**Kick-off: 100 mL glass media bottle with screw cap**

Teaching and research laboratories mix, sterilise, store and pour small batches of media and buffers. They want one reusable bottle for all of it. We plan 500,000 a year at a middle price, so cost matters, but a leaking bottle costs us the customer.

**Use**
- Holds 100 mL, with at least 20 mL of headspace.
- Capped, at most 115 mm high and 65 mm across; empty, at most 180 g.
- Stands on a 10° slope, full or empty.
- Contents readable by eye in 10 mL steps, to within 5 mL, over most of the range.
- The last drop must not run down the outside or into the thread.

**Closure**
- GL45 neck: 45 mm round thread to DIN 168-1, one start, 4 mm pitch, 30 mm mouth, 23 mm clear below the rim. It takes other GL45 caps and filters, and our cap screws onto other GL45 necks.
- No leak upside down overnight, from -40 to 40 °C.
- At most 4 N m to open or close.
- Loosened, it lets steam and air through while at least one turn of thread still holds.

**Environment**
- 100 cycles of steam at 121 °C for 20 minutes, cap loosened.
- Washer, brush, 70% ethanol, dilute bleach.
- Anything that wears at the mouth can be renewed with bare hands.
- No pressure or vacuum duty.

**Maker**
A laboratory glassware works that also moulds plastics. It holds glass diameters at the mouth to ±0.2 mm at best. The line has no gluing and no fitting by hand.

**Design reasoning**

## What decides the design

The weight is small: a full bottle is about 2.5 N. The hard cases are heat, the seal and the last drop. Steam takes the bottle about 100 K above room temperature, and plastic grows far more than glass. The seal must work on a mouth that varies by 0.4 mm in diameter. The pour needs an edge sharper than hot-formed glass can give.

## Which glass

Soda-lime glass is cheaper. If its surface is chilled by 100 K, the stress is about 70 GPa × 9×10⁻⁶ × 100 / 0.78 = 81 MPa, too much for scratched glass. Borosilicate 3.3 gives 64 GPa × 3.3×10⁻⁶ × 100 / 0.8 = 26 MPa, so I use that.

## Body width against height

The neck is fixed, so the body's width sets the height and the spacing of the scale. A body at the 65 mm limit with the same wall would give only 3.5 mm per 10 mL. A body as narrow as the 48.5 mm collar, with the same shoulder height above the liquid, would stand about 120 mm capped, over the limit.

I choose 56 mm outside with a 2.3 mm wall. The bore of 51.4 mm gives 4.8 mm per 10 mL, and 100 mL reaches about 57 mm above the bench. The rim is at 100 mm and the cap's top at 104 mm. A 5 mm wall would add about 41 g between heel and shoulder alone (45 mm × 2π × 24.4 mm × 2.7 mm × 2.23 g/cm³) and break the mass limit.

The base is hollowed by 4 mm, so the bottle stands on a ring 37 mm across and not on an uneven middle.

## Where the scale can go

The ticks must lie on the straight wall, where they print cleanly and are evenly spaced. The heel's curve ends at about 17.5 mm and the shoulder's begins at about 50 mm. The 20 mL level is at 18 mm and the 80 mL level at 47 mm, so the scale runs from 20 to 80 mL. Long ticks mark every 20 mL. The lines are white enamel, printed and fired. The 0.1 mm engraving on the drawing only locates the enamel; the glass stays whole.

## Sealing a mouth that varies

A soft liner would take up an uneven rim, but it is another piece to stain, wear and trap residue. A hard rib on the rim alone needs no liner, but with 0.13 mm of spring it lets go after 12° of loosening.

I use a thin plug inside the bore, with the rib as stop and second seal. The plug is 5 mm long, 0.7 mm thick just above its tapered tip and 30.4 mm across, so a 30 mm bore squeezes it by 0.2 mm a side. Taking three quarters of its length as a hoop, it presses with 2π × 1400 MPa × 0.7 × 3.75 × 0.2 / 15 = 308 N all round. It stays fully squeezed until the cap is backed off by 63°.

With the bore held to ±0.2 mm and the plug to ±0.1 mm, the squeeze stays between 0.05 and 0.35 mm a side. A 20° lead-in and a 1.2 mm radius at the mouth guide the plug in.

The rib is 1 mm wide and lands on the flat rim at 34.5 mm diameter. With the roof's spring estimated at 1400 N/mm, 0.13 mm gives 182 N.

## Turning and venting

At a friction of 0.2, the plug drags with 0.2 × 308 N × 15 mm = 0.9 N m. The rib and thread add 1.7 N m, so closing takes 2.6 N m. The thread's lead angle is 1.7° against a friction angle of 11°, so the cap does not unwind by itself.

Shut, 2.5 turns are engaged. Three quarters of a turn lifts the plug's tip level with the rim. Steam then passes the rib and the thread's clearance, with 1.75 turns still holding. Because the cap is loose in the autoclave, the plug is not left squeezed while it is hot.

## The pouring edge

A fire-polished glass lip is rounded, here to 0.8 mm, and water wets it and creeps round. A separate polypropylene (PP) ring gives an edge with a 0.2 mm land, which water does not wet. Its top slopes inward, so what remains drains back to the mouth.

The ring snaps over a 38 mm glass lip and is stretched by 0.35 mm a side. At 121 °C the PP grows by about 19 mm × 100 K × 0.00015 = 0.28 mm, so at the drawn size a new ring still grips. After a day PP is taken to keep 60% of its load, worth 0.21 mm of stretch, so an older ring is slack when hot. A 0.15 mm bead under the lip holds it down. Its foot hangs 1 mm above the neck's ledge, leaving room for a thumbnail to peel it off.

Fitted, the ring is 41 mm across. The crests of a GL45 cap thread leave 42.4 mm, so they pass with 0.7 mm to spare each side.

## Making the three pieces

**Bottle.** At 500,000 a year it is pressed and blown in a split mould. Pressing first lets a plunger hold the bore and a neck ring form the thread and lip. This asks for a round body, generous radii at heel and shoulder, and rounded edges. The rim is fire-polished and the bottle annealed.

**Cap.** It is injection moulded in PP, which stands 121 °C steam; polyethylene softens too near that temperature. The core unscrews, because stripping the thread would stretch the skirt by about 6%. Draft is 1°, the gate is in the middle of the roof, and the 40 flutes run out at the top. The warning LOOSEN TO HEAT is sunk 0.3 mm into the roof in letters nearly 6 mm high, one line on each side of the gate. It stays inside the rib's circle, so the roof keeps its full 2 mm from the rib out to the thread.

**Ring.** It is injection moulded in PP and stripped warm off its core. The bead is ramped on both sides, and the nose has a 45° underside so that it rides off.

Nothing is bought in as a finished part.

## Order of assembly

1. Gauge the printed bottle at thread, bore, lip and rim, and the cap at thread and plug.
2. Press the ring on square until it snaps.
3. Screw the cap on with a torque-limited chuck.
4. Test samples upside down for leaks.

## Check against the brief

- **Volume:** met. About 138 mL to the brim leaves 38 mL above the 100 mL level.
- **Size:** met, 104 mm high and 56 mm across.
- **Mass:** met, about 152 g: 62.5 cm³ of glass at 2.23 g/cm³, plus 13 g of cap and ring.
- **10° slope:** met. The worst case is empty and capped, with the centre of mass about 54 mm up: atan(18.5/54) = 19°.
- **Reading:** 10 mL steps from 20 to 80 mL are met. The 5 mL accuracy is to be tested: 1 mm of floor height shifts a reading by 2.1 mL, and 0.1 mm of wall by up to 0.6 mL.
- **Last drop:** to be tested.
- **GL45 fit:** met in thread, mouth and the 23 mm below the rim. On other makers' necks our cap screws on, but the plug's squeeze depends on their bore. Another maker's cap with a flat liner lands on the pouring ring, 0.8 mm above the rim, so its seal is to be tested.
- **Leaks:** to be tested. At -40 °C the plug shrinks by about 0.14 mm a side. The drawn size keeps 0.06 mm when freshly shut, but the loosest pair loses its squeeze and relies on the rib alone. After a day at 60% of its load, the drawn plug acts as if squeezed by 0.12 mm and lets go too. This stays open: a thinner plug with more squeeze must be worked out before release, and the leak test must cover the loosest pair at -40 °C.
- **Torque:** to be tested. At a friction of 0.2 the tightest pair needs 3.3 N m to close and 3.0 N m if reopened at once, but a friction of 0.25 would take closing just past 4 N m. The thinner plug must bring that down as well.
- **Venting:** met, at three quarters of a turn with 1.75 turns held.
- **100 steam cycles:** to be tested. On the smallest lip the ring's stretch is used up at 121 °C, as it is on any lip once the PP has relaxed, and only the bead keeps it on. The bead's hold when hot must be worked out, and the bead deepened if it falls short.
- **Washing and chemicals:** glass and PP suit the listed liquids; repeated washing is to be tested.
- **Renewal by hand:** to be tested; peeling a new ring is estimated at 45 N, and pressing one on square at 200 N, a hard push with the palm.
- **Pressure and vacuum:** not rated for either. A shut bottle has no relief, so it must never be heated shut. Someone will forget, and could be cut or scalded, so the cap's roof says LOOSEN TO HEAT. A warning can still be overlooked, and that risk stays open: the cap needs a pressure relief, or the buyer must say whether the warning is enough, and hasn't yet.
- **Making limits:** met. The bore and lip ask for no better than ±0.2 mm, and the pieces snap or screw together.
- **Price:** not costed.

PP is also brittle in a freezer, so knocks on a frozen cap need a test.

design.py (build123d, millimetres) builds the pieces and their assembly, and ends with product, the parts list, where each made piece names the folder of its shop programs. Its other words: bodies: what moves as one, the first standing still; joins: how the copies of a body hold; joints: a tree, each at 0 in the pose drawn; holds_by: the pair that keeps a setting, or hand, or load; flexible: thin and springy; stops: copies that meet at the end of a range; order: each copy with the way it comes from, and how far; show: about six seconds of the product at work; comes_out: pulls right out; yearly: how many are made in a year; spec: the ratings, loads, sizes and flows of such a product; lead: screwed in along its way; fills: oil, gas, sand, potting or vacuum in a vessel, not drawn; tolerances: datums, sizes and fits that matter, by piece.

FILE: design.py
import math

from build123d import *


# GL45 round thread to DIN 168-1, one start, right hand, on neck and cap
THREAD_D = 45
THREAD_ROOT_D = 42.3
PITCH = 4
THREAD_TOP = 95
THREAD_BOTTOM = 82.5
FLANK = 0.8  # rise of one flank of the 60 degree thread

# Bottle
BODY_D = 56
HEIGHT = 100
WALL = 2.3
BASE_D = 46
BASE_R = 7
HEEL_Z = 11
HEEL_R = 30
PUSH_UP = 4  # hollow of the base
PUSH_UP_D = 33
FLOOR = 4.5
SHOULDER_Z = 56
SHOULDER_R = 20
NECK_D = 40
NECK_Z = 69.5
COLLAR_D = 48.5
COLLAR_BOTTOM = 71.5
COLLAR_EDGE = 74.5
COLLAR_TOP = 77  # leaves a GL45 cap its 23 below the rim
BORE = 30  # GL45 mouth
BORE_TOL = 0.2  # plus or minus on the diameter, held by the plunger
MOUTH_R = 1.2  # leads the plug in
RIM_D = 34.5  # middle of the flat rim

# Rounded glass lip that holds the pouring ring
LIP_D = 38  # held to +-0.2 by the neck mould
LIP_R = 0.8
BEVEL = 0.5  # the ring seats on it
CATCH_Z = 98.3  # the lip's underside begins here
CATCH_SLOPE = 30  # degrees off the axis, so that the ring peels off
GROOVE_D = 37
LEDGE_Z = THREAD_TOP + FLANK  # a thumbnail goes in between this and the ring's foot

# Scale on the bottle's wall
MARKS_ML = range(20, 81, 10)
SCALE_START = -105  # degrees round from +x
LONG_TICK = 23  # degrees
SHORT_TICK = 14  # degrees
LINE_R = 0.5
LINE_DEPTH = 0.1  # marks where the white enamel goes: it is printed flat and the wall stays whole; drawn engraved

# Cap
CAP_DEPTH = 23.6  # GL45 cap
ROOF = 2
CAP_H = CAP_DEPTH + ROOF
BAND_D = 53.5
BAND_H = 6
GRIP_D = 51
TOP_R = 1.5
EDGE_R = 0.4
FLUTES = 40
FLUTE_R = 2.6
FLUTE_DEPTH = 0.6
DRAFT = 1  # degrees
SKIRT_BORE = 46  # centres the cap on the neck before its thread passes the pouring edge
SKIRT_H = 6.6  # plain, below the thread
HEADROOM = 2  # from the rim to the ceiling, when shut
CAP_Z = HEIGHT + HEADROOM - CAP_DEPTH
TURNS = (THREAD_TOP - CAP_Z - SKIRT_H) / PITCH  # engaged when shut

# Warning sunk in the cap's roof, inside the rib's circle: a shut bottle has no relief
WARNING = {"LOOSEN": 5, "TO HEAT": -5}  # y of each line's middle; the gate lies between them
LETTER_W = 2.6  # between the middles of the strokes, as is the height
LETTER_H = 5
LETTER_PITCH = 4.2
LETTER_DEPTH = 0.3
STROKE = 0.7
STROKES = {  # x and y of both ends, on a grid two wide and two high
    "A": [(0, 0, 0, 2), (2, 0, 2, 2), (0, 1, 2, 1), (0, 2, 2, 2)],
    "E": [(0, 0, 0, 2), (0, 0, 2, 0), (0, 1, 2, 1), (0, 2, 2, 2)],
    "H": [(0, 0, 0, 2), (2, 0, 2, 2), (0, 1, 2, 1)],
    "L": [(0, 0, 0, 2), (0, 0, 2, 0)],
    "N": [(0, 0, 0, 2), (2, 0, 2, 2), (0.12, 1.88, 1.88, 0.12)],
    "O": [(0, 0, 0, 2), (2, 0, 2, 2), (0, 0, 2, 0), (0, 2, 2, 2)],
    "S": [(0, 0, 2, 0), (2, 0, 2, 1), (0, 1, 2, 1), (0, 1, 0, 2), (0, 2, 2, 2)],
    "T": [(0, 2, 2, 2), (1, 0, 1, 2)],
    " ": [],
}

# Seal: a thin plug springs against the bore, 3 below the ceiling; then a rib lands on the rim as the stop. Both are drawn unsprung
PLUG_H = 5
PLUG_WALL = 0.7
PLUG_LEAD = 1.1  # length of its lead-in
PLUG_SLOPE = 20  # degrees off the axis
SQUEEZE = 0.2  # a side, by which the bore bends the plug in
PLUG_TOL = 0.1  # plus or minus on the diameter
RIB_W = 1
SEAT = 0.13  # the rim springs rib and roof up by this when tight
ROOT_R = 0.5

# Pouring ring, drawn unstretched
RING_H = 4
RING_Z = 96.8  # its foot hangs free
RING_WALL = 0.7
RING_STRETCH = 0.35  # a side; the PP outgrows the glass by 0.28 at most at 121 C
RING_BEAD = 0.15  # bears on the lip's underside, and draws the ring down onto the bevel
NOSE = 0.25  # step from the pouring face down to the rim
POUR_D = 40.3  # 41 when fitted, inside the crests of the cap's thread
DRIP_EDGE = 0.2  # land of the pouring edge
RING_BORE = LIP_D - 2 * RING_STRETCH
RING_CREST = CATCH_Z - RING_Z - RING_BEAD / math.tan(math.radians(CATCH_SLOPE))  # of the bead, above the foot

# Half sections of the glass, from the axis to the rim: (radius, height) or (radius, height, corner radius)
GROOVE_Z = CATCH_Z - (LIP_D - GROOVE_D) / 2 / math.tan(math.radians(CATCH_SLOPE))
OUTSIDE = [
    (0, PUSH_UP), (PUSH_UP_D / 5, PUSH_UP, 30), (PUSH_UP_D / 2, 0, 7),  # hollow base
    (BASE_D / 2, 0, BASE_R), (BODY_D / 2, HEEL_Z, HEEL_R),  # heel
    (BODY_D / 2, SHOULDER_Z, SHOULDER_R), (NECK_D / 2, NECK_Z, 3),  # shoulder
    (NECK_D / 2, COLLAR_BOTTOM - 0.3, 0.8), (COLLAR_D / 2, COLLAR_BOTTOM, 1.9),  # collar
    (COLLAR_D / 2, COLLAR_EDGE, 2.5), (THREAD_ROOT_D / 2, COLLAR_TOP, 1.5),
    (THREAD_ROOT_D / 2, THREAD_BOTTOM - FLANK, 0.6), (THREAD_D / 2, THREAD_BOTTOM),  # GL45 neck
    (THREAD_D / 2, THREAD_TOP), (THREAD_ROOT_D / 2, LEDGE_Z, 1),
    (GROOVE_D / 2, LEDGE_Z, 1), (GROOVE_D / 2, GROOVE_Z, 1),  # groove
    (LIP_D / 2, CATCH_Z, LIP_R), (LIP_D / 2, HEIGHT - BEVEL, LIP_R), (LIP_D / 2 - BEVEL, HEIGHT, LIP_R),  # lip
    (RIM_D / 2, HEIGHT),
]
INSIDE = [
    (0, PUSH_UP + FLOOR), (PUSH_UP_D / 5, PUSH_UP + FLOOR, 30),  # even floor
    (PUSH_UP_D / 2 + 3, FLOOR - 0.5, 3), (BODY_D / 2 - WALL, HEEL_Z + 7, 20),  # heel, thinning into the wall
    (BODY_D / 2 - WALL, SHOULDER_Z - 1, SHOULDER_R - WALL), (BORE / 2, COLLAR_BOTTOM, 12),  # shoulder
    (BORE / 2, HEIGHT, MOUTH_R), (RIM_D / 2, HEIGHT),  # mouth
]


def half_section(points):
    """A sketch in the XZ plane through the points, with their corners rounded."""
    with BuildSketch(Plane.XZ) as section:
        with BuildLine():
            Polyline([p[:2] for p in points], close=True)
        make_face()
        for r, z, radius in (p for p in points if len(p) == 3):
            fillet(section.vertices().sort_by_distance((r, z, 0))[0], radius)
    return section.sketch


def levels(millilitres):
    """The heights that these volumes reach on the straight wall."""
    r, z = BODY_D / 2 - WALL, SHOULDER_Z / 2
    below = revolve(half_section([p for p in INSIDE if p[1] < z] + [(r, z), (0, z)]), Axis.Z)
    return [z + (ml * 1000 - below.volume) / (math.pi * r ** 2) for ml in millilitres]


MARKS_Z = levels(MARKS_ML)


def make_bottle():
    with BuildPart() as bottle:
        revolve(half_section(OUTSIDE[:-1] + INSIDE[-2::-1]), Axis.Z)
        # Ticks, long at every 20 mL
        for ml, z in zip(MARKS_ML, MARKS_Z):
            with BuildSketch(Plane.XZ.rotated((0, 0, SCALE_START))):
                with Locations((BODY_D / 2 + LINE_R - LINE_DEPTH, z)):
                    Circle(LINE_R)
            revolve(axis=Axis.Z, revolution_arc=SHORT_TICK if ml % 20 else LONG_TICK, mode=Mode.SUBTRACT)
        # Upright line that joins them, a little shallower
        with BuildSketch(Plane.XY.offset(MARKS_Z[0] - LINE_R / 2)):
            with PolarLocations(BODY_D / 2 + LINE_R - 0.9 * LINE_DEPTH, 1, SCALE_START):
                Circle(LINE_R)
        extrude(amount=MARKS_Z[-1] - MARKS_Z[0] + LINE_R, mode=Mode.SUBTRACT)
    return bottle.part


def make_cap():
    lean = math.tan(math.radians(DRAFT))
    plug, tip = BORE / 2 + SQUEEZE, CAP_DEPTH - PLUG_H
    rib = CAP_DEPTH - HEADROOM - SEAT
    with BuildPart() as cap:
        # Grip and roof round a GL45 cap thread, which runs up to the roof
        revolve(half_section([
            (THREAD_D / 2, BAND_H), (GRIP_D / 2, BAND_H), (GRIP_D / 2 - (CAP_H - BAND_H) * lean, CAP_H, TOP_R),
            (0, CAP_H), (0, CAP_DEPTH), (THREAD_D / 2, CAP_DEPTH, ROOF / 2)]), Axis.Z)
        # Flutes, leaning with the grip's draft
        with PolarLocations(GRIP_D / 2 - FLUTE_DEPTH + FLUTE_R, FLUTES, 180 / FLUTES):
            with Locations((0, 0, BAND_H)):
                Cylinder(FLUTE_R, 2 * CAP_H, rotation=(0, -DRAFT, 0), mode=Mode.SUBTRACT)
        # Band, and the lead-in to the thread
        revolve(half_section([
            (SKIRT_BORE / 2, 0, EDGE_R), (BAND_D / 2, 0), (BAND_D / 2 - BAND_H * lean, BAND_H, EDGE_R),
            (SKIRT_BORE / 2 - BAND_H * lean, BAND_H)]), Axis.Z)
        revolve(half_section([
            (0, BAND_H), (SKIRT_BORE / 2 - BAND_H * lean, BAND_H), (THREAD_D / 2, SKIRT_H), (0, SKIRT_H)]), Axis.Z, mode=Mode.SUBTRACT)
        # Plug
        revolve(half_section([
            (plug - PLUG_WALL - PLUG_H * lean, CAP_DEPTH), (plug - PLUG_WALL, tip),
            (plug - PLUG_LEAD * math.tan(math.radians(PLUG_SLOPE)), tip), (plug, tip + PLUG_LEAD, 1),
            (plug + (PLUG_H - PLUG_LEAD) * lean, CAP_DEPTH)]), Axis.Z)
        # Stop rib
        inner, outer = (RIM_D - RIB_W) / 2, (RIM_D + RIB_W) / 2
        revolve(half_section([
            (inner - HEADROOM * lean, CAP_DEPTH), (inner, rib, 0.2), (outer, rib, 0.2), (outer + HEADROOM * lean, CAP_DEPTH)]), Axis.Z)
        # Their roots
        roots = cap.edges().filter_by(GeomType.CIRCLE).filter_by_position(Axis.Z, CAP_DEPTH - 0.01, CAP_DEPTH + 0.01)
        fillet([edge for edge in roots if edge.radius < LIP_D / 2], ROOT_R)
        # Warning
        with BuildSketch(Plane.XY.offset(CAP_H - LETTER_DEPTH)):
            for line, middle in WARNING.items():
                for i, letter in enumerate(line):
                    left = (i - (len(line) - 1) / 2) * LETTER_PITCH - LETTER_W / 2
                    for x1, y1, x2, y2 in STROKES[letter]:
                        run, rise = (x2 - x1) * LETTER_W / 2, (y2 - y1) * LETTER_H / 2
                        with Locations((left + (x1 + x2) * LETTER_W / 4, middle + (y1 + y2 - 2) * LETTER_H / 4)):
                            Rectangle(math.hypot(run, rise) + STROKE, STROKE, math.degrees(math.atan2(rise, run)))
        extrude(amount=2 * LETTER_DEPTH, mode=Mode.SUBTRACT)
    return cap.part


def make_pouring_ring():
    inner, outer = RING_BORE / 2, RING_BORE / 2 + RING_WALL
    rim = HEIGHT - RING_Z
    with BuildPart() as ring:
        revolve(half_section([
            (inner, 0), (outer - 0.05, 0), (outer, rim - BEVEL, 1),  # foot and drafted wall
            (POUR_D / 2, RING_H - DRIP_EDGE), (POUR_D / 2, RING_H),  # pouring edge
            (inner - BEVEL, rim + NOSE), (inner - BEVEL, rim),  # the pouring face drains back onto the rim
            (inner, rim - BEVEL, LIP_R), (inner, CATCH_Z - RING_Z, LIP_R),  # the bore hugs the glass lip
            (inner - RING_BEAD, RING_CREST)]), Axis.Z)  # bead, with its lead-in below
    return ring.part


if __name__ == "__main__":
    assembly = Compound(children=[
        Location((0, 0, 0)) * make_bottle(),  # Bottle-1
        Location((0, 0, RING_Z)) * make_pouring_ring(),  # Pouring ring-1
        Location((0, 0, CAP_Z)) * make_cap(),  # Cap-1
    ])

NECK_THREAD = {"male": True, "d": THREAD_D, "pitch": PITCH, "from": [0, 0, THREAD_TOP], "to": [0, 0, THREAD_BOTTOM]}
CAP_THREAD = {"male": False, "d": THREAD_D, "pitch": PITCH, "from": [0, 0, SKIRT_H], "to": [0, 0, CAP_DEPTH]}
BLUE = "#4f60f0 plastic"
SEAL = ["Cap-1", "Bottle-1"]

# Degrees that the cap is backed off: the rib leaves the rim, the plug begins to spring back, it is free, the cap vents, it is off
SEATED = 360 * SEAT / PITCH
PLUG_IN = 360 * (PLUG_H - PLUG_LEAD - HEADROOM - MOUTH_R) / PITCH
PLUG_OUT = PLUG_IN + 360 * (SQUEEZE / math.tan(math.radians(PLUG_SLOPE)) + MOUTH_R * math.tan(math.radians(PLUG_SLOPE / 2))) / PITCH
VENTED = 270
OFF = 360 * TURNS

# PP on glass: MPa, friction, the share of a load that is left after a day, and the roof's spring at the rib in N/mm
MODULUS, FRICTION, RELAXED, ROOF_RATE = 1400, 0.2, 0.6, 1400
PLUG_PRESS = 2 * math.pi * MODULUS * PLUG_WALL * 0.75 * PLUG_H * SQUEEZE / (BORE / 2)  # N; three quarters of the plug act as a hoop
RIM_PRESS = ROOF_RATE * SEAT  # N

# Torques at the cap, N mm
RUNNING = 5
DRAG = FRICTION * PLUG_PRESS * BORE / 2
RUB = FRICTION * RIM_PRESS * ((THREAD_D + THREAD_ROOT_D) / 4 / math.cos(math.radians(30)) + RIM_D / 2)
RISE = RIM_PRESS * PITCH / (2 * math.pi)
LOOSEN = [[0, RELAXED * (DRAG + RUB - RISE)], [SEATED, RELAXED * DRAG], [PLUG_IN, RELAXED * DRAG], [PLUG_OUT, RUNNING]]
TIGHTEN = [[PLUG_OUT, RUNNING], [PLUG_IN, DRAG], [SEATED, DRAG], [0, DRAG + RUB + RISE]]
ON_CAP = {"joint": "cap", "grip": "Cap-1", "at": [GRIP_D / 2, 0, CAP_Z + (BAND_H + CAP_H) / 2], "hold": "Bottle-1",
          "by": [SEAL], "source": "worked"}
FULL_WEIGHT = 2.5  # N

product = {
    "name": "100 mL glass media bottle with GL45 screw cap",
    "yearly": 500000,
    "pieces": {
        "Bottle": {"folder": "bottle", "material": "borosilicate glass 3.3", "finish": "clear", "threads": [NECK_THREAD]},
        "Pouring ring": {"folder": "pouring_ring", "material": "PP", "finish": BLUE, "flexible": True},
        "Cap": {"folder": "cap", "material": "PP", "finish": BLUE, "threads": [CAP_THREAD]},
    },
    "bodies": {"bottle": ["Bottle-1", "Pouring ring-1"], "cap": ["Cap-1"]},
    "joins": [["Pouring ring-1", "Bottle-1", "snap"]],
    "joints": [{"name": "cap", "type": "screw", "on": "bottle", "moves": "cap", "at": [0, 0, HEIGHT], "axis": [0, 0, 1],
                "pitch": PITCH, "range": [0, OFF], "comes_out": True, "holds_by": SEAL}],
    "stops": [{"joint": "cap", "at": 0, "between": SEAL}],  # the rib on the rim
    "order": [{"put": ["Bottle-1"]},
              {"put": ["Pouring ring-1"], "from": [0, 0, 1], "travel": 2 * RING_H},
              {"put": ["Cap-1"], "path": [[0, 0, TURNS * PITCH], [0, 0, CAP_H - TURNS * PITCH]], "lead": PITCH, "at": [0, 0, HEIGHT]}],
    "show": [{"move": {"cap": VENTED}, "seconds": 1.5}, {"move": {"cap": OFF}, "seconds": 2}, {"move": {"cap": 0}, "seconds": 2.5}],
    # Mouth and plug are gauged so that the plug is squeezed in every pair
    "tolerances": {
        "Bottle": {"features": [{"at": [BORE / 2, 0, HEIGHT - 2 * MOUTH_R], "size": [-BORE_TOL, BORE_TOL]}]},
        "Cap": {"features": [{"at": [BORE / 2 + SQUEEZE, 0, HEIGHT - MOUTH_R - CAP_Z], "size": [-PLUG_TOL, PLUG_TOL]}]},
    },
    "fills": [{"in": "Bottle-1", "of": "water", "litres": 0.1}],
    "spec": {
        "size": [BODY_D, BODY_D, CAP_Z + CAP_H],
        "mates": [["Bottle-1", "GL45 neck"], ["Cap-1", "GL45 cap"]],
        "wetted": ["Bottle-1", "Cap-1", "Pouring ring-1"],
        "meets": ["water", "ethanol", "bleach", "autoclave"],
        "range_c": [-40, 121],
        "flows": [{"of": "water", "bar": 0.01, "in": [0, 0, SHOULDER_Z], "out": [LIP_D / 2, 0, RING_Z + RING_H],
                   "open": {"cap": VENTED}, "shut": {"cap": 0}}],
        "acts": [
            {"act": "lift", "mate": "bench", "from": 0, "to": HEIGHT, "grip": "Bottle-1", "at": [BODY_D / 2, 0, MARKS_Z[3]],
             "by": ["weight with 100 mL of liquid"], "curve": [[0, FULL_WEIGHT], [HEIGHT, FULL_WEIGHT]], "source": "worked"},
            {"act": "screw cap open", "from": 0, "to": OFF, "curve": LOOSEN + [[OFF, RUNNING]], **ON_CAP},
            {"act": "screw cap close", "from": OFF, "to": 0, "curve": [[OFF, RUNNING]] + TIGHTEN, **ON_CAP},
            {"act": "screw cap slacken for the autoclave", "from": 0, "to": VENTED, "curve": LOOSEN + [[VENTED, RUNNING]], **ON_CAP},
            {"act": "screw cap retighten when cool", "from": VENTED, "to": 0, "curve": [[VENTED, RUNNING]] + TIGHTEN, **ON_CAP},
        ],
    },
}
